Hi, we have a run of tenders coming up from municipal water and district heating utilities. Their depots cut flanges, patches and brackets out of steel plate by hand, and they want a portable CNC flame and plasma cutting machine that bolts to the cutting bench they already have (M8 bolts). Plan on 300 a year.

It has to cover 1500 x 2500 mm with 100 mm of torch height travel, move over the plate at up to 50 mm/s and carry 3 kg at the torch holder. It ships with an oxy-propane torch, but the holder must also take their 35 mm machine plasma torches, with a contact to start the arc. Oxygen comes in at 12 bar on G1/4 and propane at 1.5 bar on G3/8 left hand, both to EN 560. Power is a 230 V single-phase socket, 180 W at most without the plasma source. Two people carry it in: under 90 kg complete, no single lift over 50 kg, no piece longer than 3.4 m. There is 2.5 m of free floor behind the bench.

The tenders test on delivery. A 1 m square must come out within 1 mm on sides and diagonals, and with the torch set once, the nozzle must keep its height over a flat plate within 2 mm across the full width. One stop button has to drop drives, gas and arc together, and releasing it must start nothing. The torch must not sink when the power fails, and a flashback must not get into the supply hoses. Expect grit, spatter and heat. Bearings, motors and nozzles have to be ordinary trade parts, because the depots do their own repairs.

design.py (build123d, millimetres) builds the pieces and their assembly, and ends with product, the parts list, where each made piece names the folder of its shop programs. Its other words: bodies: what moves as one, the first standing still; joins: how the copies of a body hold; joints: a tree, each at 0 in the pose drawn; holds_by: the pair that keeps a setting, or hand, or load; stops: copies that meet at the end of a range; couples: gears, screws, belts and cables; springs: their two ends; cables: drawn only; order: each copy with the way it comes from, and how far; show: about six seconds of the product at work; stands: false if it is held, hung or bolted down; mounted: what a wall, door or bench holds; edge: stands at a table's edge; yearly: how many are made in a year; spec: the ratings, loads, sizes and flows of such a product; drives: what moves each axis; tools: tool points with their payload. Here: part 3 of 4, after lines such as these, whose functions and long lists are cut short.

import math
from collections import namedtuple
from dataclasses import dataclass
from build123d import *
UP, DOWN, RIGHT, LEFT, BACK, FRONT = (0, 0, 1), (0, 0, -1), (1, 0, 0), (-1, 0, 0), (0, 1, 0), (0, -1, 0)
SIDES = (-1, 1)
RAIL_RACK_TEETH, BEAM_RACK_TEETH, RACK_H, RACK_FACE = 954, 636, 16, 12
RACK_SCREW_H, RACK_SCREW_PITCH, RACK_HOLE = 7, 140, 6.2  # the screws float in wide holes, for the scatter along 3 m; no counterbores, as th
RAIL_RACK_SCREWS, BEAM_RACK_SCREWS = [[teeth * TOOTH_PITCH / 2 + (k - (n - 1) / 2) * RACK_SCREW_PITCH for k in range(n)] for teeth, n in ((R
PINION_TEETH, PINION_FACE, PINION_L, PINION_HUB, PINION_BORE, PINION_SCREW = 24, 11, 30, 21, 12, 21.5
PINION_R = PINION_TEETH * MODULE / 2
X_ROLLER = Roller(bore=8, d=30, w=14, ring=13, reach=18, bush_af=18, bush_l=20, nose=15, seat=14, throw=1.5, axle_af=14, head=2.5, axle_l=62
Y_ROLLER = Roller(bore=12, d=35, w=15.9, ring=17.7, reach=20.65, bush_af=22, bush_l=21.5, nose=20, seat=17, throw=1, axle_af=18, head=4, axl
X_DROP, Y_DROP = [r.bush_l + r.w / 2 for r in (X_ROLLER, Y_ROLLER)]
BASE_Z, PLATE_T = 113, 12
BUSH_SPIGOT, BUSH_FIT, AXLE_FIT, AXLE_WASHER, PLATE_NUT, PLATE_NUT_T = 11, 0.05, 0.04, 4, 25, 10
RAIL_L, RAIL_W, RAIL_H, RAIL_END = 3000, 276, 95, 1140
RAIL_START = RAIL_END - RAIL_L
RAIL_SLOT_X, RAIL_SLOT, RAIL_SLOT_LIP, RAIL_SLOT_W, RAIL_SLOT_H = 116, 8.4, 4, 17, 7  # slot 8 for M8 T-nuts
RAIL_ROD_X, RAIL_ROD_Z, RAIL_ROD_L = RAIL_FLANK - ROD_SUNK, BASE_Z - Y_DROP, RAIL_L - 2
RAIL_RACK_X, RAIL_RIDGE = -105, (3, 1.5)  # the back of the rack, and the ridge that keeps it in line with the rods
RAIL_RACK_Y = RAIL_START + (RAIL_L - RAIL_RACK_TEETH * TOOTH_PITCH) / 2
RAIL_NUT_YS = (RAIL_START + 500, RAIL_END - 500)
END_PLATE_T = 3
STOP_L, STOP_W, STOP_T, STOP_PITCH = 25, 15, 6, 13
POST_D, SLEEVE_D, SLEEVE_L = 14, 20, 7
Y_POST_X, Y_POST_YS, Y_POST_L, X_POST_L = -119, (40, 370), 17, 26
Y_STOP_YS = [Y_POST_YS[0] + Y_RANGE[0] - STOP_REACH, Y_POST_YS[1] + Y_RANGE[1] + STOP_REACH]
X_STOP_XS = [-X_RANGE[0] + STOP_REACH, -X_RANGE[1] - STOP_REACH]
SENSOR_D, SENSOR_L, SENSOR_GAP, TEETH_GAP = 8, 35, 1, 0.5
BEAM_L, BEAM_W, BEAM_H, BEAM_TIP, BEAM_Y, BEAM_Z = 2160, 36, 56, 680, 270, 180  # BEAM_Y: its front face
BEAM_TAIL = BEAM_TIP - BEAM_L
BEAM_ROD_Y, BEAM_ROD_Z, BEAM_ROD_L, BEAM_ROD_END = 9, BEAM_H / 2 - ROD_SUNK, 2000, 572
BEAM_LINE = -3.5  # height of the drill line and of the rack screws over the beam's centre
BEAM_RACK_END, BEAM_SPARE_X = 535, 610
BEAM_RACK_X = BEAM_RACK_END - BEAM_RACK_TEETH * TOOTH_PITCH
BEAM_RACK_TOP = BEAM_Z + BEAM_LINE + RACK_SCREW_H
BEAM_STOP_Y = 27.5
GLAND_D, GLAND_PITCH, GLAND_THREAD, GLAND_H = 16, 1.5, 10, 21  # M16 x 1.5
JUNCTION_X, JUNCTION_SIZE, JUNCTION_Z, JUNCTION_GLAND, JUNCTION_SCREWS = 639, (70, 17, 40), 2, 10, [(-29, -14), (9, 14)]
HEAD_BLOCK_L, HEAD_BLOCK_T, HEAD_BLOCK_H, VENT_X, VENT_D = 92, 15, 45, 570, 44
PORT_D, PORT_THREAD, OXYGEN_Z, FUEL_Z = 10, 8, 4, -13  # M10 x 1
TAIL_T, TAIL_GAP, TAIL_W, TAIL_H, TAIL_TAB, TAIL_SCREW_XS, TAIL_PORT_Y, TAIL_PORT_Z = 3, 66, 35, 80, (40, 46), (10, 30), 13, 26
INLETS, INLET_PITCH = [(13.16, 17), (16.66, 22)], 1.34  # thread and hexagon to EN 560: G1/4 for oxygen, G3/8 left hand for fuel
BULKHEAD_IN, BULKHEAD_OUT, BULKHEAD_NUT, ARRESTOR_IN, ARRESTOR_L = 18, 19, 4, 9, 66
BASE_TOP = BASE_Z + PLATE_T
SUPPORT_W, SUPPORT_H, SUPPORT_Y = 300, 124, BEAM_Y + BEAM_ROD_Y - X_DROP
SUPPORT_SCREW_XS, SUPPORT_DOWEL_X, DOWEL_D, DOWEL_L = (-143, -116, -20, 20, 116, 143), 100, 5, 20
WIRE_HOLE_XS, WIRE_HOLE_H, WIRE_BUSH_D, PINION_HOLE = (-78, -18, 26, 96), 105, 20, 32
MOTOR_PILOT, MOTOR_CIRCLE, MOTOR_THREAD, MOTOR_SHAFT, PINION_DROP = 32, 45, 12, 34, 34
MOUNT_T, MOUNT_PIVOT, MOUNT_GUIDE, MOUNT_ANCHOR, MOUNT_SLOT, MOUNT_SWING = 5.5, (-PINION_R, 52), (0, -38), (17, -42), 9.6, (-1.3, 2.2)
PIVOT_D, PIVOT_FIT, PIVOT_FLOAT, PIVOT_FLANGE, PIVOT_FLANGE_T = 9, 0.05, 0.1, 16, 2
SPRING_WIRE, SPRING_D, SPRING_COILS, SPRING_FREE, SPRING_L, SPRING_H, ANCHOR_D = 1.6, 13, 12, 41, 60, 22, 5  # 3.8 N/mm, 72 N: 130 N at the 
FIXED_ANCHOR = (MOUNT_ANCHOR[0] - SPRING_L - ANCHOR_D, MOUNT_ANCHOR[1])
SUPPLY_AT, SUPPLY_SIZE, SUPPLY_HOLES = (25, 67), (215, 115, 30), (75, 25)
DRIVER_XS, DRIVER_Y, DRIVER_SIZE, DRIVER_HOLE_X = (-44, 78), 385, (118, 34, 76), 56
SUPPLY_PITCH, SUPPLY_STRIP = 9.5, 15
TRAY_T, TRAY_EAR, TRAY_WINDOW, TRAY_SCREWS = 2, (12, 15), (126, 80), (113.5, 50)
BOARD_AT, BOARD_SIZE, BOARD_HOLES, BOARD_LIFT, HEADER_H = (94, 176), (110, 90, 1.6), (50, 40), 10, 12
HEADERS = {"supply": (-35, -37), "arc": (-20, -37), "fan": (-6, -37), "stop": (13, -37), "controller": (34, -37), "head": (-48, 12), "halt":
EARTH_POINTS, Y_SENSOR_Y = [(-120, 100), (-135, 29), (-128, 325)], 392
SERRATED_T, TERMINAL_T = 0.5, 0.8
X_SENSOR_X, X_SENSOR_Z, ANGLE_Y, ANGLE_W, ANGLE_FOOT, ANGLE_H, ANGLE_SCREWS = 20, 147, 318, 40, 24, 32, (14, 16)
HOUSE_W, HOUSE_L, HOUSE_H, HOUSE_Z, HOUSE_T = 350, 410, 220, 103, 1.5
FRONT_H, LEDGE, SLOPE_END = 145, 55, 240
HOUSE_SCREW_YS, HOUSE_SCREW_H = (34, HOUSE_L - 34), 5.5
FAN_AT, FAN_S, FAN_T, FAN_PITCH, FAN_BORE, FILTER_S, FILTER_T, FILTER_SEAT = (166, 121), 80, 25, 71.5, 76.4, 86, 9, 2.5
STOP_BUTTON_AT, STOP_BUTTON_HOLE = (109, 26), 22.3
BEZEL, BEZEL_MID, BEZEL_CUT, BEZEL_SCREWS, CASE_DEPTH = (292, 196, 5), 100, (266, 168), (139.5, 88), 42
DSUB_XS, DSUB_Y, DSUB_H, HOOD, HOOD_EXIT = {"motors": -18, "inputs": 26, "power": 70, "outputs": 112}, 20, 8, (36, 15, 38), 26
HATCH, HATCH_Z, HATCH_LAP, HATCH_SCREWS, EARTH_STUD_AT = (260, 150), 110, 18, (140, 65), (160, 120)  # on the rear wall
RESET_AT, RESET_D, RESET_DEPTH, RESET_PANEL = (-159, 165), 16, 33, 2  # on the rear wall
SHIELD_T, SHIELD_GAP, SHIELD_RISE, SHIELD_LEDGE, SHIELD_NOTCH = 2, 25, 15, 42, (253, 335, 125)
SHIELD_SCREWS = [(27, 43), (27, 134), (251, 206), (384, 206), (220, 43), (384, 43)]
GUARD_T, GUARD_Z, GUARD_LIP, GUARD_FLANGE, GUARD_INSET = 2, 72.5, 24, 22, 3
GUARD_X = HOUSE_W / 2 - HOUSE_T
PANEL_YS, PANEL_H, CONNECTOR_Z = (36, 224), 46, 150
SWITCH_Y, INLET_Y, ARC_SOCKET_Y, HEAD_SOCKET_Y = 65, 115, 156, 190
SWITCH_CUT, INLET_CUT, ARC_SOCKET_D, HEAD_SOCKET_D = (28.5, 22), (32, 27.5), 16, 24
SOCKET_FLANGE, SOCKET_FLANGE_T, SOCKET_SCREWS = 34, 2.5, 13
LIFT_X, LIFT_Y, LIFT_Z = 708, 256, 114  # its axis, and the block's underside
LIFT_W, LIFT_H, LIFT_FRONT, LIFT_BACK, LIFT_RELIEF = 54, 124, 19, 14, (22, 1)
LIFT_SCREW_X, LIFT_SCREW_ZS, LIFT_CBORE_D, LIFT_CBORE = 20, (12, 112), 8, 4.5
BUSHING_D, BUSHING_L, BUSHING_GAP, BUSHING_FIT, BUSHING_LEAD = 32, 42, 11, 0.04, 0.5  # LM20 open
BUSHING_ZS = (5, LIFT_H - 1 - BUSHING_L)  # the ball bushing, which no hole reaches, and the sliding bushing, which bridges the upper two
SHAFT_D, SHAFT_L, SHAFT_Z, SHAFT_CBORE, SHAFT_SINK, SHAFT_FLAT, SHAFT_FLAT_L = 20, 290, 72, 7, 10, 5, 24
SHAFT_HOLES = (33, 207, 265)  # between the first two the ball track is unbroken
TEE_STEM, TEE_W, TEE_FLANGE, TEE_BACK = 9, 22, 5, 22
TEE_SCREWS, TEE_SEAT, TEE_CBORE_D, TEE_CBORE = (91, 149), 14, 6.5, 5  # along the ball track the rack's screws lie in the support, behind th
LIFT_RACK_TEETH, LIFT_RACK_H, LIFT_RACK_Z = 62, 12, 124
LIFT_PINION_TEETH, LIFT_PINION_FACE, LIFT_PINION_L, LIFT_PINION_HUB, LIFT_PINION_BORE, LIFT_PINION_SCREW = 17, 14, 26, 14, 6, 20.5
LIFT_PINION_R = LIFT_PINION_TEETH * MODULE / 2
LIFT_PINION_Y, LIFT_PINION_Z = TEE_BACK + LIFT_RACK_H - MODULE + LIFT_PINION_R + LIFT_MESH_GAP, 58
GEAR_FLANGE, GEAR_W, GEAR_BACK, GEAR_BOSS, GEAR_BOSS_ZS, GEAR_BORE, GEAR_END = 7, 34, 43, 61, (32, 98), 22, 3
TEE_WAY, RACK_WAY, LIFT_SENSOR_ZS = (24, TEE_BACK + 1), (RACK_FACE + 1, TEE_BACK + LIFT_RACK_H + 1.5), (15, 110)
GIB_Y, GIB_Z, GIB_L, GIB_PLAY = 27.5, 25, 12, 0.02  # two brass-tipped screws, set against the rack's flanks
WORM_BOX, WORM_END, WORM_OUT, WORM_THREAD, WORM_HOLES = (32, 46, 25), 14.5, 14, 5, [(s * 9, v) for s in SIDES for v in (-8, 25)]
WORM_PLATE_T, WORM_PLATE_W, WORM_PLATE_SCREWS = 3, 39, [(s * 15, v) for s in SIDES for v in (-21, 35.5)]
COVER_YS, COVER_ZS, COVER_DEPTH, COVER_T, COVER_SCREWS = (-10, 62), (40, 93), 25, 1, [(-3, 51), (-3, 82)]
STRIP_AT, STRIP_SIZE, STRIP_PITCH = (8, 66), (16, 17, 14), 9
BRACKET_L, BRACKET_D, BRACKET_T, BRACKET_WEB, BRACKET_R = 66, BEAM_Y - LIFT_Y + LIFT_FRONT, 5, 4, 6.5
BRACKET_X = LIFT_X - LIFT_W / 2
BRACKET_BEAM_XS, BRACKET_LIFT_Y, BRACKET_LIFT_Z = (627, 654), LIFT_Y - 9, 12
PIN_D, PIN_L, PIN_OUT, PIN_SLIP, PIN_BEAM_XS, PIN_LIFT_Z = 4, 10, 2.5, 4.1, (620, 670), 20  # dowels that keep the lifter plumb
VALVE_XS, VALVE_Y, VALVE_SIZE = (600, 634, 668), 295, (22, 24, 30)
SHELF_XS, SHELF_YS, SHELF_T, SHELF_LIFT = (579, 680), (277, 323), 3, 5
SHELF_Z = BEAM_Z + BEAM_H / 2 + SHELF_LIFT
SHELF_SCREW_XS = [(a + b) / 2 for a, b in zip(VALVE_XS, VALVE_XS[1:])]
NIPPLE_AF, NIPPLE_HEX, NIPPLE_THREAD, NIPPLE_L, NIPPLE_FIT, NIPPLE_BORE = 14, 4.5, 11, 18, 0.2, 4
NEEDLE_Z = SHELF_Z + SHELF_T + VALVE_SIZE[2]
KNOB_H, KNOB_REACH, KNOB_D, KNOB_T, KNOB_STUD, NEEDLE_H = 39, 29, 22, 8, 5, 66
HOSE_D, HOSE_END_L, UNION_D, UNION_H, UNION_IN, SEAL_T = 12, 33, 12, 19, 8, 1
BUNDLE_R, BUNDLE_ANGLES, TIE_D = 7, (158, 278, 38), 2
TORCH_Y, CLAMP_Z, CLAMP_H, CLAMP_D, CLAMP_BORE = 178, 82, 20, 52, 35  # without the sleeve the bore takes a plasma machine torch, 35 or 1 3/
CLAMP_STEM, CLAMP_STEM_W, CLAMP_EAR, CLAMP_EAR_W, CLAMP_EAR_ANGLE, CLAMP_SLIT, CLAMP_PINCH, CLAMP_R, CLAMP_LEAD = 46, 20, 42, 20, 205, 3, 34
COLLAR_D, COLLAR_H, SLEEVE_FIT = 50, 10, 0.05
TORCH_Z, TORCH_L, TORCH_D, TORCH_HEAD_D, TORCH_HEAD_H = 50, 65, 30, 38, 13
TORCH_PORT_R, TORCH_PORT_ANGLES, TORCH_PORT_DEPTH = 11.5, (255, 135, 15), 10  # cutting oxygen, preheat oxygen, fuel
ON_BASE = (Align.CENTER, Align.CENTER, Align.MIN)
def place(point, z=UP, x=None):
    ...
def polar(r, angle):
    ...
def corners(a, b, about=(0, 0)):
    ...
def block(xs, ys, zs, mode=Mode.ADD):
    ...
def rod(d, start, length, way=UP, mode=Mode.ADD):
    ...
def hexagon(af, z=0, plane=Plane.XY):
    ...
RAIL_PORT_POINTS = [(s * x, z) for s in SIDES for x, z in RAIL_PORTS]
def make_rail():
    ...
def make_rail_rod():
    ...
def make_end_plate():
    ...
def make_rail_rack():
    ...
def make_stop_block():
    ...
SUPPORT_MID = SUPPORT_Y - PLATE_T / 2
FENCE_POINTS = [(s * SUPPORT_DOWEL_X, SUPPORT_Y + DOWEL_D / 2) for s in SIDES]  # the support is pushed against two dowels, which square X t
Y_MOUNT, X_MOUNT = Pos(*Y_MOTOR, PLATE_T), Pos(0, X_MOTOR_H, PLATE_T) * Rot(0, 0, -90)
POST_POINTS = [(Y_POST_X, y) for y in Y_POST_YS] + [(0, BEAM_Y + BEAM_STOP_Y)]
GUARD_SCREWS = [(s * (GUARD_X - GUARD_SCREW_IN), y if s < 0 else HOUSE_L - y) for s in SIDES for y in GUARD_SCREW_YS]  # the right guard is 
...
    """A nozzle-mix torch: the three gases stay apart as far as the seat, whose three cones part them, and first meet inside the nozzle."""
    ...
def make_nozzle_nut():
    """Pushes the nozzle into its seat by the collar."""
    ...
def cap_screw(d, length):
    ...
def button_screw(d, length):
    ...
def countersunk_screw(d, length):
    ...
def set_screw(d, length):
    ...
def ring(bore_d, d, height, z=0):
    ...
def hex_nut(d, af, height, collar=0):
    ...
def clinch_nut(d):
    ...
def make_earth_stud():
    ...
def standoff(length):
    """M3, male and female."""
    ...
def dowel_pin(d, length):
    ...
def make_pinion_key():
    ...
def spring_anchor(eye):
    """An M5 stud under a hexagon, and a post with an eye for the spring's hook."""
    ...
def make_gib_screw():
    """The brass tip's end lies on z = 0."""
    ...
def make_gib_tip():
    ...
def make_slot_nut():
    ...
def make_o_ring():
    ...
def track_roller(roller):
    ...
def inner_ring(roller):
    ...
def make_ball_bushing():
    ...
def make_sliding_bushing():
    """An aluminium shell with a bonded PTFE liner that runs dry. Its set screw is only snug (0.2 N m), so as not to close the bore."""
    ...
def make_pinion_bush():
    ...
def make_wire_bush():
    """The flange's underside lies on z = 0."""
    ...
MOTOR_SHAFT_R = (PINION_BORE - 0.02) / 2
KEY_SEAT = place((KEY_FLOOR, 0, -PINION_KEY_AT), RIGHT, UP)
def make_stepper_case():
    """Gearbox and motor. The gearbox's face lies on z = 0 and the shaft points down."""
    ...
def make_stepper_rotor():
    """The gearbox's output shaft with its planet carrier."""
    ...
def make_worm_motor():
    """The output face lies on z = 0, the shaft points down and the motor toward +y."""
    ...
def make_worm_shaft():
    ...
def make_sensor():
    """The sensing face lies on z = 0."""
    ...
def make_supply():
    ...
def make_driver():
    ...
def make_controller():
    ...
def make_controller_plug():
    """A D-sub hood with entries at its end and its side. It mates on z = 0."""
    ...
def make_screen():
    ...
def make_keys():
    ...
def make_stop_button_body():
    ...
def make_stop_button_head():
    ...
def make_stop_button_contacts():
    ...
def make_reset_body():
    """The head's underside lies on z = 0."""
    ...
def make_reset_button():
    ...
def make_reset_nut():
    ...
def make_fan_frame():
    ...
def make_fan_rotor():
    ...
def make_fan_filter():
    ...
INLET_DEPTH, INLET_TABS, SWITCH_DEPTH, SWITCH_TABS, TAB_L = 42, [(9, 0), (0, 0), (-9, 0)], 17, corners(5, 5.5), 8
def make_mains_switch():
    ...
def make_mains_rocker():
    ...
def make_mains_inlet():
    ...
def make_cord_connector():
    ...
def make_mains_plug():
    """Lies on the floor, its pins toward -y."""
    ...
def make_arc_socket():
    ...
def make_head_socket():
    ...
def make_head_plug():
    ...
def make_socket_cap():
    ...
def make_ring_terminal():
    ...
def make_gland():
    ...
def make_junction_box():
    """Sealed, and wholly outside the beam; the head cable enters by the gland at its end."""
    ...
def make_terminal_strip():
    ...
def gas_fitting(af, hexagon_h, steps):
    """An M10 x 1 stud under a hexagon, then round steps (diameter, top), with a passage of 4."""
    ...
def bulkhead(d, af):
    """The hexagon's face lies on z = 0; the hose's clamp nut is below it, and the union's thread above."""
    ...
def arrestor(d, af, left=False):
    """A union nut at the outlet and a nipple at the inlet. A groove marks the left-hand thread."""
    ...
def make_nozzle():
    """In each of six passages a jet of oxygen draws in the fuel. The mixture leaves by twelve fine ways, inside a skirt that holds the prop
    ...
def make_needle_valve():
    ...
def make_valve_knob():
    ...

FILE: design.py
def make_solenoid_body():
    w, depth, h = VALVE_SIZE
    with BuildPart() as part:
        Box(w, depth, h, align=ON_BASE)
        chamfer(part.edges().filter_by(Axis.Z), 1)
        rod(PORT_D, (0, 0, 0), 9, mode=Mode.SUBTRACT)
        rod(PORT_D, (0, 0, h), 9, DOWN, Mode.SUBTRACT)
        rod(2.5, (0, 0, 0), h, mode=Mode.SUBTRACT)
        for s in SIDES:
            rod(2.5, (s * 6, -depth / 2, 6), 4, BACK, Mode.SUBTRACT)
    return part.part


def make_solenoid_coil():
    w, depth, h = VALVE_SIZE
    with BuildPart() as part:
        block((-w / 2, w / 2), (depth / 2, depth / 2 + 30), (1, h + 1))
        fillet(part.edges().filter_by(Axis.Y), 2)
        rod(14, (0, depth / 2 + 30, h / 2), 7, BACK)
    return part.part


def make_solenoid_plug():
    """DIN 43650 form B."""
    w, depth, h = VALVE_SIZE
    with BuildPart() as part:
        block((0.5 - w / 2, w / 2 - 0.5), (depth / 2 + 2, depth / 2 + 31), (h + 1, h + 36))
        fillet(part.edges().filter_by(Axis.Z), 2)
        rod(17, (0, depth / 2 + 31, h + 26), 22, BACK)
    return part.part


def make_hose_end():
    with BuildPart() as part:
        extrude(hexagon(14), amount=14)
        rod(10, (0, 0, 14), 2)
        rod(HOSE_D + 1.5, (0, 0, 16), HOSE_END_L - 16)
        rod(UNION_D, (0, 0, 0), UNION_IN, mode=Mode.SUBTRACT)
        rod(NIPPLE_BORE, (0, 0, 0), HOSE_END_L, mode=Mode.SUBTRACT)
    return part.part


def make_fuel_hose_end():
    """The groove marks the left-hand thread."""
    with BuildPart() as part:
        add(make_hose_end())
        groove(14.4, 6.5, 1)
    return part.part


# ---------------------------------------------------------------- places

def in_mesh(axis_place, toward, gap, radius, teeth):
    """Turns a pinion about its axis until a tooth points into the rack's gap."""
    there = (axis_place.inverse() * Pos(gap)).position
    way = Vector(*polar(1, toward), 0)
    along = there.dot(Vector(UP).cross(way))
    return axis_place * Rot(0, 0, (toward + math.degrees(along / radius)) % (360 / teeth))


BASE, BASE_FACE = Pos(0, 0, BASE_Z), Pos(0, 0, BASE_TOP)
SUPPORT = place((0, SUPPORT_Y, BASE_TOP), FRONT, RIGHT)
HOUSE = Pos(0, 0, HOUSE_Z)
side_plane = lambda x: place((x, 0, HOUSE_Z), RIGHT, BACK)
on_panel = lambda y: place((-GUARD_X, y, CONNECTOR_Z), LEFT, FRONT)
BEAM = Pos(BEAM_TIP, BEAM_Y, BEAM_Z)
TAIL = Pos(BEAM_TAIL, BEAM_Y, BEAM_Z)
LIFT, SLIDE = Pos(LIFT_X, LIFT_Y, LIFT_Z), Pos(LIFT_X, LIFT_Y, SHAFT_Z)
CLAMP, TORCH = Pos(LIFT_X, TORCH_Y, CLAMP_Z), Pos(LIFT_X, TORCH_Y, TORCH_Z)
FLIP = Rot(180, 0, 0)

# Three of the beam's four rollers sit on eccentrics. They are set so that the beam rises 2 mm a metre, which takes out over half of its sag.
X_SEATS, Y_SEATS = [SUPPORT * Pos(*p) for p in X_ROLLERS], [BASE * Pos(*p) * Rot(0, 0, 90) for p in Y_ROLLERS]
X_AXLES = X_SEATS[:1] + [seat * Pos(X_ROLLER.throw, 0) for seat in X_SEATS[1:]]

Y_AXLES = Y_SEATS[:2] + [seat * Pos(Y_ROLLER.throw, 0) for seat in Y_SEATS[2:]]
MOUNTS = [BASE * Y_MOUNT, SUPPORT * X_MOUNT]
PIVOTS = [m * Pos(*p) for m in MOUNTS for p in (MOUNT_PIVOT, MOUNT_GUIDE)]
SPRINGS = [m * place((FIXED_ANCHOR[0] + ANCHOR_D / 2, FIXED_ANCHOR[1], SPRING_H), RIGHT, BACK) for m in MOUNTS]
MOTORS = [m * Pos(0, 0, MOUNT_T) for m in MOUNTS]
ROTORS = [in_mesh(m, 180, gap, PINION_R, PINION_TEETH) for m, gap in zip(MOTORS, ((0, RAIL_RACK_Y, 0), (BEAM_RACK_END, 0, 0)))]
PINIONS = [r * Pos(0, 0, -PINION_DROP) for r in ROTORS]
WORM_PLATE = LIFT * place((GEAR_W / 2, LIFT_PINION_Y, LIFT_PINION_Z), RIGHT, BACK)
WORM = WORM_PLATE * Pos(0, 0, WORM_PLATE_T)
WORM_SHAFT = in_mesh(WORM, 180, (0, 0, LIFT_RACK_Z), LIFT_PINION_R, LIFT_PINION_TEETH)
LIFT_PINION_AT = WORM_SHAFT * Pos(0, 0, -LIFT_PINION_L - 1.5)
COVER = LIFT * place((LIFT_W / 2, 0, 0), RIGHT, BACK)
POSTS = [BASE * Pos(*p) * FLIP for p in POST_POINTS[:2]] + [BASE_FACE * Pos(*POST_POINTS[2])]
STOPS = [place((Y_POST_X, y, RAIL_H), UP, BACK) for y in Y_STOP_YS] + [place((x, BEAM_Y + BEAM_STOP_Y, BEAM_Z - BEAM_H / 2), DOWN, RIGHT) for x in X_STOP_XS]
END_PLATES = [place((0, RAIL_START, 0), FRONT, RIGHT), place((0, RAIL_END, 0), BACK, LEFT)]
RAIL_RACK, BEAM_RACK = place((RAIL_RACK_X, RAIL_RACK_Y, RAIL_H), RIGHT, BACK), place((BEAM_RACK_X, BEAM_Y, BEAM_RACK_TOP), DOWN, RIGHT)
RACK_SEATS = [p * place((s, RACK_FACE, RACK_SCREW_H), BACK) for p, screws in ((RAIL_RACK, RAIL_RACK_SCREWS), (BEAM_RACK, BEAM_RACK_SCREWS)) for s in screws]
FAN = side_plane(HOUSE_T - HOUSE_W / 2) * Pos(*FAN_AT)
FILTER = FAN * Pos(0, 0, -HOUSE_T) * FLIP
FAN_SCREWS = corners(FAN_PITCH / 2, FAN_PITCH / 2)
BUTTON, RESET = HOUSE * Pos(*STOP_BUTTON_AT, FRONT_H), HOUSE * REAR * Pos(*RESET_AT)
CONTROLLER_PLUGS = {name: HOUSE * DESK * Pos(x, DSUB_Y, -CASE_DEPTH - DSUB_H) for name, x in DSUB_XS.items()}
SOCKET_SEATS = [on_panel(HEAD_SOCKET_Y) * Pos(*p) for p in corners(SOCKET_SCREWS, SOCKET_SCREWS)]
HOUSE_SCREWS = [place((s * GUARD_X, y, HOUSE_Z + HOUSE_SCREW_H), (s, 0, 0)) for s in SIDES for y in HOUSE_SCREW_YS]
SPACERS = [side_plane(HOUSE_W / 2) * Pos(*p) for p in SHIELD_SCREWS]
Y_SENSOR = Pos(Y_POST_X, Y_SENSOR_Y, RAIL_H + STOP_T + SENSOR_GAP)
X_SENSOR = place((X_SENSOR_X, BEAM_Y + BEAM_STOP_Y + STOP_W / 2 + SENSOR_GAP, X_SENSOR_Z), BACK)
Z_SENSOR_Y = TEE_BACK + LIFT_RACK_H + TEETH_GAP
Z_SENSORS = [LIFT * place((0, Z_SENSOR_Y, z), BACK) for z in LIFT_SENSOR_ZS]
GIBS = [LIFT * place((s * (RACK_FACE / 2 + GIB_PLAY), GIB_Y, GIB_Z), (s, 0, 0)) for s in SIDES]
HEAD_PINS = [*[place((x, BEAM_Y - PIN_OUT, BEAM_Z + BEAM_LINE), BACK) for x in PIN_BEAM_XS], *[place((BRACKET_X - PIN_OUT, BRACKET_LIFT_Y, BEAM_Z + s * PIN_LIFT_Z), RIGHT) for s in SIDES]]
VALVES = [Pos(x, VALVE_Y, SHELF_Z + SHELF_T) for x in VALVE_XS]
KNOBS = [place((x, VALVE_Y - KNOB_REACH, NEEDLE_Z + KNOB_H), FRONT) for x in VALVE_XS]
UNIONS = [TORCH * Pos(*p, TORCH_L + SEAL_T) * Rot(0, 0, a) for p, a in zip(TORCH_PORTS, TORCH_PORT_ANGLES)]
HOSE_ENDS = [Pos(x, VALVE_Y, NEEDLE_Z + NEEDLE_H - UNION_IN) for x in VALVE_XS] + [u * Pos(0, 0, UNION_H - UNION_IN) for u in UNIONS]
TUBE_FITTINGS = [BEAM * place((-HEAD_BLOCK_L, VALVE_IN, z), LEFT, BACK) for z in (OXYGEN_Z, FUEL_Z)]
CAP_AT, PLUG_AT = (-HOUSE_W / 2 - 8, 162, 70), (-205, 600, 0)
PLUG = Pos(*PLUG_AT) * Rot(0, 0, 180)
JUNCTION = Pos(JUNCTION_X, BEAM_Y + BEAM_W, BEAM_Z + JUNCTION_Z)
EARTH_STUD = HOUSE * REAR * Pos(*EARTH_STUD_AT) * Rot(0, 180, 0)
EARTHS = [*[BASE_FACE * Pos(*p, SERRATED_T) * Rot(0, 0, a) for p, a in zip(EARTH_POINTS, (0, 90, 180))], EARTH_STUD * Pos(0, 0, HOUSE_T + SERRATED_T)]
PANEL_SEATS = [BASE_FACE * Pos(x, y, 2 * GUARD_T) for x, y in GUARD_SCREWS if x < 0 and PANEL_YS[0] < y < PANEL_YS[1]]
GUARD_SEATS = [BASE_FACE * Pos(x, y, GUARD_T) for x, y in GUARD_SCREWS if x > 0 or not PANEL_YS[0] < y < PANEL_YS[1]]
TRAY, HATCH_AT = BASE_FACE * Pos(*SUPPLY_AT), HOUSE * REAR * Pos(0, HATCH_Z)
COVER_SEATS = [p * Pos(0, 0, HOUSE_T) for p in HOUSE_SCREWS] + [HATCH_AT * Pos(*p, HOUSE_T) for p in corners(*HATCH_SCREWS)]
GLAND = TAIL * place((-TAIL_GAP, TAIL_PORT_Y, 0), LEFT, BACK)
BULKHEADS = [TAIL * place((TAIL_T - TAIL_GAP, TAIL_PORT_Y, s * TAIL_PORT_Z), LEFT, BACK) for s in (1, -1)]
ARRESTORS = [p * Pos(0, 0, BULKHEAD_OUT - ARRESTOR_IN) for p in BULKHEADS]


def hose_station(centre, way, twist):
    across = Vector(0.6, 0.8, 0)
    way = Vector(way).normalized()
    return place(centre, way, across - way * across.dot(way)) * Rot(0, 0, twist)


HOSE_LOOP = [("beam", hose_station((596, 290, 402), (-0.55, -0.25, 0.8), -90)), ("beam", hose_station((551, 258, 487), (0.05, -0.35, 0.95), -70)),
             ("beam", hose_station((601, 216, 539), (0.85, -0.55, 0), -45)), ("torch", hose_station((695, 168, 460), (0.45, -0.2, -0.87), -20)),
             ("torch", hose_station((722, 161, 349), (0, 0.05, -1), 0)), ("torch", hose_station((709, 176, 209), (-0.1, 0.08, -1), 0))]

if __name__ == "__main__":
    rail_rod, beam_rod, end_plate, stop_block = make_rail_rod(), make_beam_rod(), make_end_plate(), make_stop_block()
    beam_axle, eccentric_bush, beam_roller, beam_ring = make_axle(), make_eccentric_bush(), track_roller(X_ROLLER), inner_ring(X_ROLLER)
    rail_axle, rail_bush, rail_eccentric, rail_roller, rail_ring, plate_nut = make_rail_axle(), make_rail_bush(), make_rail_eccentric(), track_roller(Y_ROLLER), inner_ring(Y_ROLLER), make_plate_nut()
    motor_plate, stepper_case, stepper_rotor, drive_pinion, pinion_key = make_motor_plate(), make_stepper_case(), make_stepper_rotor(), make_pinion(), make_pinion_key()
    pivot_bush, mesh_spring, fixed_anchor, plate_anchor = make_pivot_bush(), make_mesh_spring(), spring_anchor(SPRING_H), spring_anchor(SPRING_H - MOUNT_T)
    rail_post, sleeve, sensor, driver, slot_nut = make_rail_post(), make_buffer_sleeve(), make_sensor(), make_driver(), make_slot_nut()
    dowel, head_dowel, gib_screw, gib_tip, controller_plug = dowel_pin(DOWEL_D, DOWEL_L), dowel_pin(PIN_D, PIN_L), make_gib_screw(), make_gib_tip(), make_controller_plug()
    lifter_stop, nipple, o_ring, hose_end = make_lifter_stop(), make_valve_nipple(), make_o_ring(), make_hose_end()
    valve_body, valve_coil, valve_plug, needle_valve, knob = make_solenoid_body(), make_solenoid_coil(), make_solenoid_plug(), make_needle_valve(), make_valve_knob()
    tube_fitting, union, union_seal = gas_fitting(12, 6, [(12, 18)]), gas_fitting(14, 6, [(11, UNION_H - UNION_IN - 1), (UNION_D, UNION_H)]), ring(10.2, 13.5, SEAL_T)
    m3x8, m3x12, m4x12, m4x20, m4x30, m4x35 = [cap_screw(*s) for s in ((3, 8), (3, 12), (4, 12), (4, 20), (4, 30), (4, 35))]
    m5x12, m5x16, m6x16, m6x20, m6x25, m6x65 = [cap_screw(*s) for s in ((5, 12), (5, 16), (6, 16), (6, 20), (6, 25), (6, 65))]
    button_m3, button_m4, button_m4x35, sunk_m3, sunk_m4 = button_screw(3, 6), button_screw(4, 8), button_screw(4, 35), countersunk_screw(3, 10), countersunk_screw(4, 12)
    set_m4, set_m4x10, clinch_m3, clinch_m4 = set_screw(4, 5), set_screw(4, 10), clinch_nut(3), clinch_nut(4)
    lock_nut, lock_nut_m4, nut_m4, sensor_nut, washer_m8 = hex_nut(8, 13, 6.8, 2.4), hex_nut(4, 7, 3.2, 1.8), hex_nut(4, 7, 3.2), hex_nut(SENSOR_D, 13, 4), ring(8.4, 21, AXLE_WASHER)
    ring_terminal, serrated_washer, wire_bush, fuel_hose_end = make_ring_terminal(), ring(4.3, 8, SERRATED_T), make_wire_bush(), make_fuel_hose_end()
    m3x20, button_m3x8, button_m4x6, button_m5 = cap_screw(3, 20), button_screw(3, 8), button_screw(4, 6), button_screw(5, 20)
    sunk_m3x6, sunk_m4x10, sunk_m4x16 = [countersunk_screw(*s) for s in ((3, 6), (4, 10), (4, 16))]
    board_standoff, cover_standoff, shield_spacer, shelf_spacer = standoff(BOARD_LIFT), standoff(COVER_DEPTH), ring(4, 8, SHIELD_GAP), ring(4.3, 8, SHELF_LIFT)
    assembly = Compound(children=[
        Pos(0, RAIL_START, 0) * make_rail(),  # Rail-1
        *[place((s * RAIL_ROD_X, RAIL_START + (RAIL_L - RAIL_ROD_L) / 2, RAIL_ROD_Z), BACK) * rail_rod for s in SIDES],  # Rail rod
        *[Pos(s * RAIL_SLOT_X, y, RAIL_SLOT_LIP) * slot_nut for y in RAIL_NUT_YS for s in SIDES],  # Bench nut
        RAIL_RACK * make_rail_rack(),  # Rail rack-1
        BEAM_RACK * make_beam_rack(),  # Beam rack-1
        *[p * button_m5 for p in RACK_SEATS],  # Rack screw
        *[p * end_plate for p in END_PLATES],  # End plate
        *[p * Pos(x, z, END_PLATE_T) * m6x16 for p in END_PLATES for x, z in RAIL_PORT_POINTS],  # End screw
        *[p * stop_block for p in STOPS],  # Stop block
        *[p * Pos(s * STOP_PITCH / 2, 0, STOP_T - 0.12) * sunk_m4 for p in STOPS[:2] for s in SIDES],  # Rail stop screw
        *[p * Pos(s * STOP_PITCH / 2, 0, STOP_T - 0.12) * sunk_m4x10 for p in STOPS[2:] for s in SIDES],  # Beam stop screw
        BASE * make_base_plate(),  # Base plate-1
        SUPPORT * make_beam_support(),  # Beam support-1
        *[BASE * Pos(*p) * dowel for p in FENCE_POINTS],  # Dowel
        *[BASE * Pos(x, SUPPORT_MID) * FLIP * m6x25 for x in SUPPORT_SCREW_XS],  # Support screw
        *[SUPPORT * Pos(x, WIRE_HOLE_H, PLATE_T) * wire_bush for x in WIRE_HOLE_XS],  # Wire bush
        *[p * rail_bush for p in Y_SEATS[:2]],  # Rail bush
        *[p * rail_eccentric for p in Y_SEATS[2:]],  # Rail eccentric
        *[p * Pos(0, 0, -Y_DROP) * rail_roller for p in Y_AXLES],  # Rail roller
        *[p * Pos(0, 0, -Y_ROLLER.bush_l - Y_ROLLER.w) * rail_ring for p in Y_AXLES],  # Rail roller inner ring
        *[p * Pos(0, 0, -Y_ROLLER.bush_l - Y_ROLLER.w) * rail_axle for p in Y_AXLES],  # Rail axle
        *[p * Pos(0, 0, PLATE_T) * plate_nut for p in Y_AXLES],  # Plate nut
        X_SEATS[0] * make_plain_bush(),  # Plain bush-1
        *[p * eccentric_bush for p in X_SEATS[1:]],  # Eccentric bush
        *[p * Pos(0, 0, -X_DROP) * beam_roller for p in X_AXLES],  # Track roller
        *[p * Pos(0, 0, -X_ROLLER.bush_l - X_ROLLER.w) * beam_ring for p in X_AXLES],  # Roller inner ring
        *[p * Pos(0, 0, -X_ROLLER.bush_l - X_ROLLER.w) * beam_axle for p in X_AXLES],  # Axle
        *[p * Pos(0, 0, PLATE_T) * washer_m8 for p in X_AXLES],  # Axle washer
        *[p * Pos(0, 0, PLATE_T + AXLE_WASHER) * lock_nut for p in X_AXLES],  # Axle nut
        *[p * motor_plate for p in MOUNTS],  # Motor plate
        *[p * stepper_case for p in MOTORS],  # Stepper motor
        *[p * stepper_rotor for p in ROTORS],  # Stepper rotor
        *[m * Pos(*p, 0.12) * FLIP * sunk_m4x16 for m in MOUNTS for p in MOTOR_SCREWS],  # Motor screw, thread lock
        *[p * pivot_bush for p in PIVOTS],  # Pivot bush
        *[p * Pos(0, 0, PIVOT_L + PIVOT_FLANGE_T) * m5x16 for p in PIVOTS],  # Pivot screw, thread lock
        *[m * Pos(*FIXED_ANCHOR) * fixed_anchor for m in MOUNTS],  # Fixed anchor
        *[m * Pos(*MOUNT_ANCHOR, MOUNT_T) * plate_anchor for m in MOUNTS],  # Plate anchor
        *[p * mesh_spring for p in SPRINGS],  # Mesh spring
        *[p * KEY_SEAT * pinion_key for p in ROTORS],  # Pinion key
        *[p * drive_pinion for p in PINIONS],  # Pinion
        *[p * place((0, MOTOR_SHAFT_R + 5, PINION_SCREW), BACK) * set_m4 for p in PINIONS],  # Pinion set screw, thread lock
        *[p * rail_post for p in POSTS[:2]],  # Rail post
        POSTS[2] * make_beam_post(),  # Beam post-1
        *[p * Pos(0, 0, length - SLEEVE_L) * sleeve for p, length in zip(POSTS, (Y_POST_L, Y_POST_L, X_POST_L))],  # Buffer sleeve
        *[p * Pos(0, 0, -PLATE_T) * FLIP * m6x20 for p in POSTS],  # Post screw
        *[p * sensor for p in (Y_SENSOR, X_SENSOR)],  # Home switch
        *[p * sensor for p in Z_SENSORS],  # Limit switch
        *[p * sensor_nut for p in (Pos(Y_POST_X, Y_SENSOR_Y, BASE_TOP), place((X_SENSOR_X, ANGLE_Y, X_SENSOR_Z), FRONT), place((X_SENSOR_X, ANGLE_Y + GUARD_T, X_SENSOR_Z), BACK), *[z * Pos(0, 0, GEAR_BACK - Z_SENSOR_Y) for z in Z_SENSORS])],  # Switch nut
        BASE_FACE * Pos(X_SENSOR_X, ANGLE_Y) * make_switch_bracket(),  # Switch bracket-1
        *[BASE_FACE * Pos(*p, GUARD_T) * m4x12 for p in ANGLE_POINTS],  # Switch bracket screw
        TRAY * make_supply_tray(),  # Supply tray-1
        TRAY * Pos(0, 0, TRAY_T) * make_supply(),  # Power supply-1
        *[TRAY * Pos(*p) * FLIP * button_m4x6 for p in corners(*SUPPLY_HOLES)],  # Supply screw
        *[TRAY * Pos(*p, TRAY_T) * m4x12 for p in corners(*TRAY_SCREWS)],  # Tray screw
        *[BASE_FACE * Pos(x, DRIVER_Y) * driver for x in DRIVER_XS],  # Stepper driver
        *[BASE_FACE * Pos(*p, 4) * m4x12 for p in DRIVER_SCREWS],  # Driver screw
        *[BASE_FACE * Pos(*p) * board_standoff for p in corners(*BOARD_HOLES, BOARD_AT)],  # Board standoff
        BASE_FACE * Pos(*BOARD_AT, BOARD_LIFT) * make_relay_board(),  # Relay board-1
        *[BASE_FACE * Pos(*p, BOARD_LIFT + BOARD_SIZE[2]) * button_m3 for p in corners(*BOARD_HOLES, BOARD_AT)],  # Board screw
        *[p * ring_terminal for p in EARTHS],  # Earth terminal
        *[p * serrated_washer for p in (*[e * Pos(0, 0, -SERRATED_T) for e in EARTHS], *PANEL_SEATS, *COVER_SEATS)],  # Serrated washer
        *[p * Pos(0, 0, TERMINAL_T) * button_m4 for p in EARTHS[:3]],  # Earth screw
        EARTH_STUD * make_earth_stud(),  # Earth stud-1
        EARTHS[3] * Pos(0, 0, TERMINAL_T) * lock_nut_m4,  # Earth nut-1
        Pos(-GUARD_X, HOUSE_L / 2, GUARD_Z) * make_wheel_guard(),  # Wheel guard-1
        Pos(GUARD_X, HOUSE_L / 2, GUARD_Z) * Rot(0, 0, 180) * make_slotted_wheel_guard(),  # Slotted wheel guard-1
        *[p * Pos(0, 0, -GUARD_T) * FLIP * clinch_m4 for p in HOUSE_SCREWS],  # Guard clinch nut
        *[p * m4x12 for p in (*GUARD_SEATS, *[seat * Pos(0, 0, SERRATED_T) for seat in PANEL_SEATS])],  # Guard screw
        BASE_FACE * Pos(-GUARD_X, HOUSE_L / 2, GUARD_T) * make_connector_panel(),  # Connector panel-1
        on_panel(SWITCH_Y) * make_mains_switch(),  # Mains switch-1
        on_panel(SWITCH_Y) * make_mains_rocker(),  # Mains rocker-1
        on_panel(INLET_Y) * make_mains_inlet(),  # Mains inlet-1
        on_panel(INLET_Y) * make_cord_connector(),  # Cord connector-1
        PLUG * make_mains_plug(),  # Mains plug-1
        on_panel(ARC_SOCKET_Y) * make_arc_socket(),  # Arc socket-1
        on_panel(ARC_SOCKET_Y) * Pos(0, 0, -GUARD_T) * FLIP * hex_nut(ARC_SOCKET_D, 19, 3),  # Arc socket nut-1
        on_panel(HEAD_SOCKET_Y) * make_head_socket(),  # Head socket-1
        *[p * Pos(0, 0, -GUARD_T) * FLIP * clinch_m3 for p in SOCKET_SEATS],  # Socket clinch nut
        *[p * Pos(0, 0, SOCKET_FLANGE_T) * button_m3x8 for p in SOCKET_SEATS],  # Socket screw
        on_panel(HEAD_SOCKET_Y) * make_head_plug(),  # Head plug-1
        place(CAP_AT, LEFT) * make_socket_cap(),  # Socket cap-1
        HOUSE * make_housing_wrap(),  # Housing wrap-1
        side_plane(-HOUSE_W / 2) * make_left_wall(),  # Left wall-1
        side_plane(GUARD_X) * make_right_wall(),  # Right wall-1
        *[p * Pos(0, 0, SERRATED_T) * button_m4 for p in COVER_SEATS[:4]],  # Housing screw
        HATCH_AT * make_rear_cover(),  # Rear cover-1
        *[HATCH_AT * Pos(*p, -HOUSE_T) * FLIP * clinch_m4 for p in corners(*HATCH_SCREWS)],  # Rear clinch nut
        *[p * Pos(0, 0, SERRATED_T) * button_m4 for p in COVER_SEATS[4:]],  # Rear cover screw
        HOUSE * DESK * make_controller(),  # Controller-1
        HOUSE * DESK * make_screen(),  # Controller screen-1
        HOUSE * DESK * make_keys(),  # Controller keys-1
        *[p * controller_plug for p in CONTROLLER_PLUGS.values()],  # Controller plug
        *[HOUSE * DESK * Pos(*p, -HOUSE_T) * FLIP * clinch_m3 for p in corners(*BEZEL_SCREWS)],  # Desk clinch nut
        *[HOUSE * DESK * Pos(*p, BEZEL[2]) * sunk_m3 for p in corners(*BEZEL_SCREWS)],  # Controller screw
        BUTTON * make_stop_button_body(),  # Emergency stop body-1
        BUTTON * make_stop_button_head(),  # Emergency stop button-1
        BUTTON * ring(22, 29, 6, -HOUSE_T - 6),  # Emergency stop ring-1
        BUTTON * make_stop_button_contacts(),  # Emergency stop contacts-1
        RESET * make_reset_body(),  # Reset body-1
        RESET * make_reset_button(),  # Reset button-1
        RESET * Pos(0, 0, RESET_PANEL - HOUSE_T) * make_reset_nut(),  # Reset nut-1
        FAN * make_fan_frame(),  # Fan-1
        FAN * make_fan_rotor(),  # Fan rotor-1
        FILTER * make_fan_filter(),  # Fan filter-1
        *[FILTER * Pos(*p, FILTER_SEAT) * button_m4x35 for p in FAN_SCREWS],  # Fan screw
        *[FAN * Pos(*p, FAN_T) * lock_nut_m4 for p in FAN_SCREWS],  # Fan nut
        *[p * shield_spacer for p in SPACERS],  # Shield spacer
        *[p * Pos(0, 0, -HOUSE_T) * FLIP * button_m4 for p in SPACERS],  # Spacer screw
        side_plane(HOUSE_W / 2 + SHIELD_GAP) * make_heat_shield(),  # Heat shield-1
        *[p * Pos(0, 0, SHIELD_GAP + SHIELD_T) * button_m4 for p in SPACERS],  # Shield screw
        BEAM * make_beam(),  # Beam-1
        *[place((BEAM_ROD_END, BEAM_Y + BEAM_ROD_Y, BEAM_Z + s * BEAM_ROD_Z), LEFT) * beam_rod for s in SIDES],  # Beam rod
        BEAM * make_head_block(),  # Head block-1
        *[p * tube_fitting for p in TUBE_FITTINGS],  # Tube fitting
        TAIL * make_tail_bracket(),  # Tail bracket-1
        *[TAIL * place((x, BEAM_W, 0), BACK) * button_m4x6 for x in TAIL_SCREW_XS],  # Tail screw, thread lock
        BULKHEADS[0] * bulkhead(*INLETS[0]),  # Oxygen inlet-1
        BULKHEADS[1] * bulkhead(*INLETS[1]),  # Fuel inlet-1
        BULKHEADS[0] * Pos(0, 0, TAIL_T) * hex_nut(*INLETS[0], BULKHEAD_NUT),  # Oxygen inlet nut-1
        BULKHEADS[1] * Pos(0, 0, TAIL_T) * hex_nut(*INLETS[1], BULKHEAD_NUT),  # Fuel inlet nut-1
        ARRESTORS[0] * arrestor(*INLETS[0]),  # Oxygen arrestor-1
        ARRESTORS[1] * arrestor(*INLETS[1], left=True),  # Fuel arrestor-1
        GLAND * make_gland(),  # Cable gland-1
        GLAND * Pos(0, 0, -TAIL_T) * FLIP * hex_nut(GLAND_D, 19, 3),  # Gland nut-1
        JUNCTION * make_junction_box(),  # Junction box-1
        *[JUNCTION * place((x, JUNCTION_SIZE[1], z), BACK) * m3x20 for x, z in JUNCTION_SCREWS],  # Junction screw
        Pos(BRACKET_X, BEAM_Y, BEAM_Z) * make_head_bracket(),  # Head bracket-1
        *[p * head_dowel for p in HEAD_PINS],  # Head dowel

        *[place((x, BEAM_Y - BRACKET_T, BEAM_Z + BEAM_LINE), FRONT) * m5x12 for x in BRACKET_BEAM_XS],  # Bracket screw
        *[place((BRACKET_X - BRACKET_T, BRACKET_LIFT_Y, BEAM_Z + s * BRACKET_LIFT_Z), LEFT) * m5x12 for s in SIDES],  # Lifter screw
        Pos(VALVE_XS[1], VALVE_Y, SHELF_Z) * make_valve_shelf(),  # Valve shelf-1
        *[Pos(x, VALVE_Y, SHELF_Z - SHELF_LIFT) * shelf_spacer for x in SHELF_SCREW_XS],  # Shelf spacer
        *[Pos(x, VALVE_Y, SHELF_Z + SHELF_T) * m4x20 for x in SHELF_SCREW_XS],  # Shelf screw
        *[Pos(x, VALVE_Y, SHELF_Z) * nipple for x in VALVE_XS],  # Valve nipple
        *[Pos(x, VALVE_Y, SHELF_Z + O_RING_Z) * o_ring for x in VALVE_XS],  # Nipple O-ring
        *[p * valve_body for p in VALVES],  # Solenoid valve
        *[p * valve_coil for p in VALVES],  # Solenoid coil
        *[p * valve_plug for p in VALVES],  # Solenoid plug
        *[Pos(x, VALVE_Y, NEEDLE_Z) * needle_valve for x in VALVE_XS[:2]],  # Oxygen valve
        Pos(VALVE_XS[2], VALVE_Y, NEEDLE_Z) * needle_valve,  # Fuel valve-1
        *[p * knob for p in KNOBS[:2]],  # Oxygen knob
        KNOBS[2] * knob,  # Fuel knob-1
        *[p * Pos(0, 0, KNOB_T) * nut_m4 for p in KNOBS],  # Knob nut
        *[p * hose_end for p in HOSE_ENDS[:2] + HOSE_ENDS[3:5]],  # Oxygen hose end
        *[p * fuel_hose_end for p in HOSE_ENDS[2::3]],  # Fuel hose end
        LIFT * make_lifter_block(),  # Lifter block-1
        LIFT * Pos(0, 0, BUSHING_ZS[0]) * make_ball_bushing(),  # Ball bushing-1
        LIFT * Pos(0, 0, BUSHING_ZS[1]) * make_sliding_bushing(),  # Sliding bushing-1
        *[LIFT * place((BUSHING_D / 2 + 10, 0, z + BUSHING_L / 2), RIGHT) * set_m4x10 for z in BUSHING_ZS],  # Bushing set screw, thread lock
        LIFT * make_gear_housing(),  # Gear housing-1
        *[p * gib_screw for p in GIBS],  # Gib screw, thread lock
        *[p * gib_tip for p in GIBS],  # Gib tip
        *[LIFT * place((x, LIFT_CBORE - LIFT_FRONT, z), FRONT) * m4x35 for x, z in LIFT_SCREWS],  # Gear housing screw
        WORM * make_worm_motor(),  # Lifter motor-1
        WORM_SHAFT * make_worm_shaft(),  # Lifter motor shaft-1
        WORM_PLATE * make_lifter_motor_plate(),  # Lifter motor plate-1
        *[WORM_PLATE * Pos(*p, 0.09) * FLIP * sunk_m3x6 for p in WORM_HOLES],  # Gearbox screw, thread lock
        *[WORM * Pos(*p) * m3x8 for p in WORM_PLATE_SCREWS],  # Lifter plate screw
        WORM_PLATE * Pos(0, 0, -GEAR_W) * make_pinion_bush(),  # Pinion bush-1
        LIFT_PINION_AT * make_lifter_pinion(),  # Lifter pinion-1
        LIFT_PINION_AT * place((0, LIFT_PINION_BORE / 2 + 3.5, LIFT_PINION_SCREW), BACK) * set_screw(3, 4),  # Lifter set screw, thread lock-1
        COVER * Pos(*STRIP_AT) * make_terminal_strip(),  # Terminal strip-1
        COVER * Pos(*STRIP_AT, STRIP_SIZE[2]) * m3x20,  # Strip screw-1
        *[COVER * Pos(*p) * cover_standoff for p in COVER_SCREWS],  # Cover standoff
        COVER * Pos(0, 0, COVER_DEPTH) * make_motor_cover(),  # Motor cover-1
        *[COVER * Pos(*p, COVER_DEPTH + COVER_T) * button_m3 for p in COVER_SCREWS],  # Cover screw
        SLIDE * make_lifter_shaft(),  # Lifter shaft-1
        SLIDE * make_shaft_support(),  # Shaft support-1
        place((LIFT_X - RACK_FACE / 2, LIFT_Y + TEE_BACK, LIFT_RACK_Z), BACK, UP) * make_lifter_rack(),  # Lifter rack-1
        *[SLIDE * place((0, TEE_SEAT, z), FRONT) * m3x12 for z in TEE_SCREWS],  # Lifter rack screw, thread lock
        *[SLIDE * place((0, TEE_BACK, z), BACK, RIGHT) * lifter_stop for z in SHAFT_HOLES[::2]],  # Lifter stop
        *[SLIDE * place((0, SHAFT_CBORE - SHAFT_D / 2, z), FRONT) * m4x30 for z in SHAFT_HOLES],  # Shaft screw, thread lock
        SLIDE * place((0, -SHAFT_FLAT, SWIVEL_Z), FRONT) * make_clamp_hub(),  # Clamp hub-1
        SLIDE * place((0, TEE_BACK, SWIVEL_Z), BACK) * m6x65,  # Swivel screw-1
        CLAMP * make_torch_clamp(),  # Torch clamp-1
        CLAMP * place(on_ear(CLAMP_EAR_W / 2), -Vector(PINCH_WAY)) * m6x20,  # Pinch screw-1
        CLAMP * Pos(0, 0, CLAMP_H / 2) * make_torch_sleeve(),  # Torch sleeve-1
        CLAMP * place((0, BARREL_R + 10, (CLAMP_H + COLLAR_H) / 2), BACK) * set_m4x10,  # Torch set screw, thread lock-1
        TORCH * make_torch_body(),  # Torch body-1
        TORCH * make_nozzle(),  # Nozzle-1
        TORCH * make_nozzle_nut(),  # Nozzle nut-1
        *[p * Pos(0, 0, -SEAL_T) * union_seal for p in UNIONS],  # Union seal
        *[p * union for p in UNIONS[:2]],  # Oxygen union
        UNIONS[2] * union,  # Fuel union-1
    ])


# ---------------------------------------------------------------- product

def each(name, *numbers):
    """Copies by number: each("Axle", 8) is all eight, each("Axle", 3, 4) the third to the fourth."""
    first, last = numbers if len(numbers) == 2 else (1, numbers[0])
    return [f"{name}-{k}" for k in range(first, last + 1)]


def one(*names):
    return [f"{name}-1" for name in names]


def spot(location, point=(0, 0, 0)):
    return [round(v, 3) for v in (location * Pos(*point)).position]


def heading(location, way=UP):
    return [round(v, 5) for v in (location * Pos(*way)).position - location.position]


def thread(male, d, pitch, start, end):
    along = lambda p: list(p) if isinstance(p, tuple) else [0, 0, p]
    return {"male": male, "d": d, "pitch": pitch, "from": along(start), "to": along(end)}


def tapped(*tables):
    return [thread(False, h.d, h.pitch, tuple(p), tuple(Vector(p) + Vector(h.way) * h.depth)) for table in tables for h in table if h.kind == "tap" for p in h.points]


def made(material, finish, **more):
    return {"material": material, "finish": finish, **more}


def bought(name, material, finish, grams, *threads):
    return {"bought": name, "material": material, "finish": finish, "grams": grams, **({"threads": list(threads)} if threads else {})}


def black(name):
    return {"bought": name, "finish": "blackened steel"}


def put(copies, way=UP, travel=30, **more):
    return {"put": [copies] if isinstance(copies, str) else copies, "from": list(way), "travel": travel, **more}


def group(name, *steps):
    return {"group": name, "steps": list(steps)}


def cable(d, finish, *stations):
    """stations: (body, point) or (body, point, direction); between the ends the direction follows the neighbours."""
    points = [Vector(s[1]) for s in stations]
    ways = [Vector(s[2]) if len(s) > 2 else (points[min(k + 1, len(points) - 1)] - points[k]).normalized() + (points[k] - points[max(k - 1, 0)]).normalized() if 0 < k < len(points) - 1
            else points[min(k + 1, len(points) - 1)] - points[max(k - 1, 0)] for k, s in enumerate(stations)]
    return {"d": d, "finish": finish, "through": [[s[0], [round(v, 2) for v in p], [round(v, 3) for v in w.normalized()]] for s, p, w in zip(stations, points, ways)]}


def laid(d, finish, *points, body="carriage", end=None):
    """Straight runs between the points, with a bend of up to four diameters' radius at each. The last point may lie on another body."""
    points = [Vector(p) for p in points]
    runs = [b - a for a, b in zip(points, points[1:])]
    reach = [0, *[4 * d * math.tan(math.radians(a.get_angle(b)) / 2) for a, b in zip(runs, runs[1:])], 0]
    room = [min(1, run.length / (a + b + 0.01)) for run, a, b in zip(runs, reach, reach[1:])]
    reach = [t * min(a, b) for t, a, b in zip(reach, [1, *room], [*room, 1])]
    stations = []
    for start, run, a, b in zip(points, runs, reach, reach[1:]):
        ends = [a, run.length - b] if run.length - a - b > 2 else [a if b else run.length]
        stations += [(body, start + run.normalized() * s, run) for s in ends]
    return cable(d, finish, *stations[:-1], (end or body, *stations[-1][1:]))


def hose(k, finish):
    loop = [(body, spot(p, (*polar(BUNDLE_R, BUNDLE_ANGLES[k]), 0)), heading(p)) for body, p in HOSE_LOOP]
    return cable(HOSE_D, finish, ("beam", spot(HOSE_ENDS[k], (0, 0, HOSE_END_L)), UP), *loop, ("torch", spot(HOSE_ENDS[k + 3], (0, 0, HOSE_END_L)), DOWN))


def hose_tie(body, station):
    """A nylon cable tie, drawn tight round the three hoses."""
    turns = [(a, a + side * 60) for a in sorted(BUNDLE_ANGLES) for side in SIDES]
    loop = [(body, spot(station, Vector(*polar(BUNDLE_R, a)) + Vector(*polar((HOSE_D + TIE_D) / 2, b))), heading(station, (*polar(1, b + 90), 0))) for a, b in turns]
    return cable(TIE_D, "white plastic", *loop, loop[0])


def roller_steps(place, seat, roller, ring, shaft, *nuts):
    out, back = heading(place, DOWN), heading(place)
    return [put(seat, out), put([roller, ring], out), put(shaft, out, 70), *[put(nut, back, 20) for nut in nuts]]


def drive_group(name, k):
    out, under = heading(MOTORS[k - 1]), heading(MOTORS[k - 1], DOWN)
    return group(name, put(f"Motor plate-{k}"), put(f"Plate anchor-{k}", out), put([f"Stepper motor-{k}", f"Stepper rotor-{k}"], out, 40), put(each("Motor screw, thread lock", 4 * k - 3, 4 * k), under, 45),
                 put(f"Pinion key-{k}", heading(ROTORS[k - 1], RIGHT), 10), put(f"Pinion-{k}", under, 40), put(f"Pinion set screw, thread lock-{k}", heading(PINIONS[k - 1], BACK), 10))


def drive_steps(name, k):
    """Hangs the motor plate on the bush in its slot."""
    out = heading(MOTORS[k - 1])
    return [put(f"@{name}", out, 45), put(f"Pivot bush-{2 * k}", out, 15), put(f"Pivot screw, thread lock-{2 * k}", out), put(f"Fixed anchor-{k}", out)]


def mesh_steps(k):
    """With the pinion in the rack, the pivot goes in and the spring is hooked on."""
    out = heading(MOTORS[k - 1])
    return [put(f"Pivot bush-{2 * k - 1}", out, 15), put(f"Pivot screw, thread lock-{2 * k - 1}", out), put(f"Mesh spring-{k}", out)]


def header(name, across=0, z=BASE_TOP + BOARD_LIFT + BOARD_SIZE[2] + HEADER_H):
    """A plug on the relay board, or the point above it at height z."""
    return BOARD_AT[0] + HEADERS[name][0] + across, BOARD_AT[1] + HEADERS[name][1], z


def rising(name, z, across=0):
    return header(name, across), header(name, across, z)


def into_controller(name, across=0, lead=18):
    return [spot(CONTROLLER_PLUGS[name], (across, 0, -HOOD[2] - s)) for s in (lead, 0)]


def into_hood_side(name, across):
    return [spot(CONTROLLER_PLUGS[name], (across, HOOD[1] / 2 + s, -HOOD_EXIT)) for s in (11, 0)]


def from_driver(k, across, z):
    return [(DRIVER_XS[k] + across, DRIVER_Y - 9, h) for h in (BASE_TOP + DRIVER_SIZE[2] + 12, z)]


def through_support(k, across, up, out=8):
    """Over the beam, and forward through a wire hole."""
    return [(WIRE_HOLE_XS[k] + across, y, WIRE_Z + up) for y in (BEAM_Y + 5, SUPPORT_Y - PLATE_T - out)]


def from_panel(y, depth, tab, x):
    start = spot(on_panel(y), (*tab, -depth))
    return start, (x, *start[1:])


def supply_pole(k, out=0, z=BASE_TOP + TRAY_T + 14):
    return SUPPLY_AT[0] - SUPPLY_SIZE[0] / 2 - out, SUPPLY_AT[1] + (k - 4) * SUPPLY_PITCH, z


def from_junction(x, z, length):
    return [spot(JUNCTION, (x, JUNCTION_SIZE[1] + s, z)) for s in (0, length)]


def from_strip(side, z):
    x, y, top = spot(COVER, (STRIP_AT[0] + side * STRIP_PITCH / 2, STRIP_AT[1] + STRIP_SIZE[1] / 2, STRIP_SIZE[2] / 2))
    return (x, y, top), (x, y, z)


WIRE_Z, SHEATH, GREY = BASE_TOP + WIRE_HOLE_H, "black rubber", "grey plastic"
LIVE, NEUTRAL, EARTH, BLUE_HOSE, RED_HOSE = "#7a4a2a plastic", "#2a5fd0 plastic", "#7fb52a plastic", "#4aa3e8 rubber", "#d9545e rubber"
from_inlet = lambda k, x: from_panel(INLET_Y, INLET_DEPTH + TAB_L, INLET_TABS[k], x)
from_switch = lambda k, x: from_panel(SWITCH_Y, SWITCH_DEPTH + TAB_L, SWITCH_TABS[k], x)
in_beam = lambda x, y, z: (x, BEAM_Y + y, BEAM_Z + z)
GAS_LINES = [
    hose(0, BLUE_HOSE), hose(1, BLUE_HOSE), hose(2, RED_HOSE), *[hose_tie(*HOSE_LOOP[k]) for k in (0, 2, 4, 5)],
    *[laid(8, finish, *[spot(inlet, (0, 0, -BULKHEAD_IN - s)) for s in (0, 7)], in_beam(BEAM_TAIL - 2, VALVE_IN - 1, side * 15), in_beam(BEAM_TAIL + 110, VALVE_IN, z), spot(fitting, (0, 0, 18)), body="beam")
      for inlet, fitting, side, z, finish in zip(BULKHEADS, TUBE_FITTINGS, (1, -1), (OXYGEN_Z, FUEL_Z), (BLUE_HOSE, RED_HOSE))]]
MAINS_WIRES = [
    cable(7, SHEATH, ("carriage", spot(on_panel(INLET_Y), (0, 0, 50)), LEFT), ("carriage", (-268, INLET_Y + 8, 95), (-0.1, 0.15, -1)), ("carriage", (-252, 215, 4), (0.2, 1, 0)), ("carriage", spot(PLUG, (0, 18, 5)), BACK)),
    laid(2.4, LIVE, *from_inlet(0, -112), *from_switch(1, -112)[::-1]), laid(2.4, NEUTRAL, *from_inlet(1, -105), *from_switch(0, -105)[::-1]),
    laid(2.4, LIVE, *from_switch(3, -118), supply_pole(2, 15), supply_pole(2)), laid(2.4, NEUTRAL, *from_switch(2, -125), supply_pole(1, 22), supply_pole(1)),
    laid(2.4, EARTH, *from_inlet(2, -97), spot(EARTHS[0], (23, -28, 2)), spot(EARTHS[0], (0, -28, 2)), spot(EARTHS[0], (0, -15, 2))),
    laid(2.4, EARTH, spot(EARTHS[1], (0, -15, 2)), spot(EARTHS[1], (0, -26, 2)), supply_pole(0, 10), supply_pole(0)),
    laid(2.4, EARTH, *[spot(EARTHS[2], (0, -s, 2)) for s in (15, 28)], (-140, 362, 170), *[spot(EARTHS[3], (0, -s, 2)) for s in (40, 15)])]
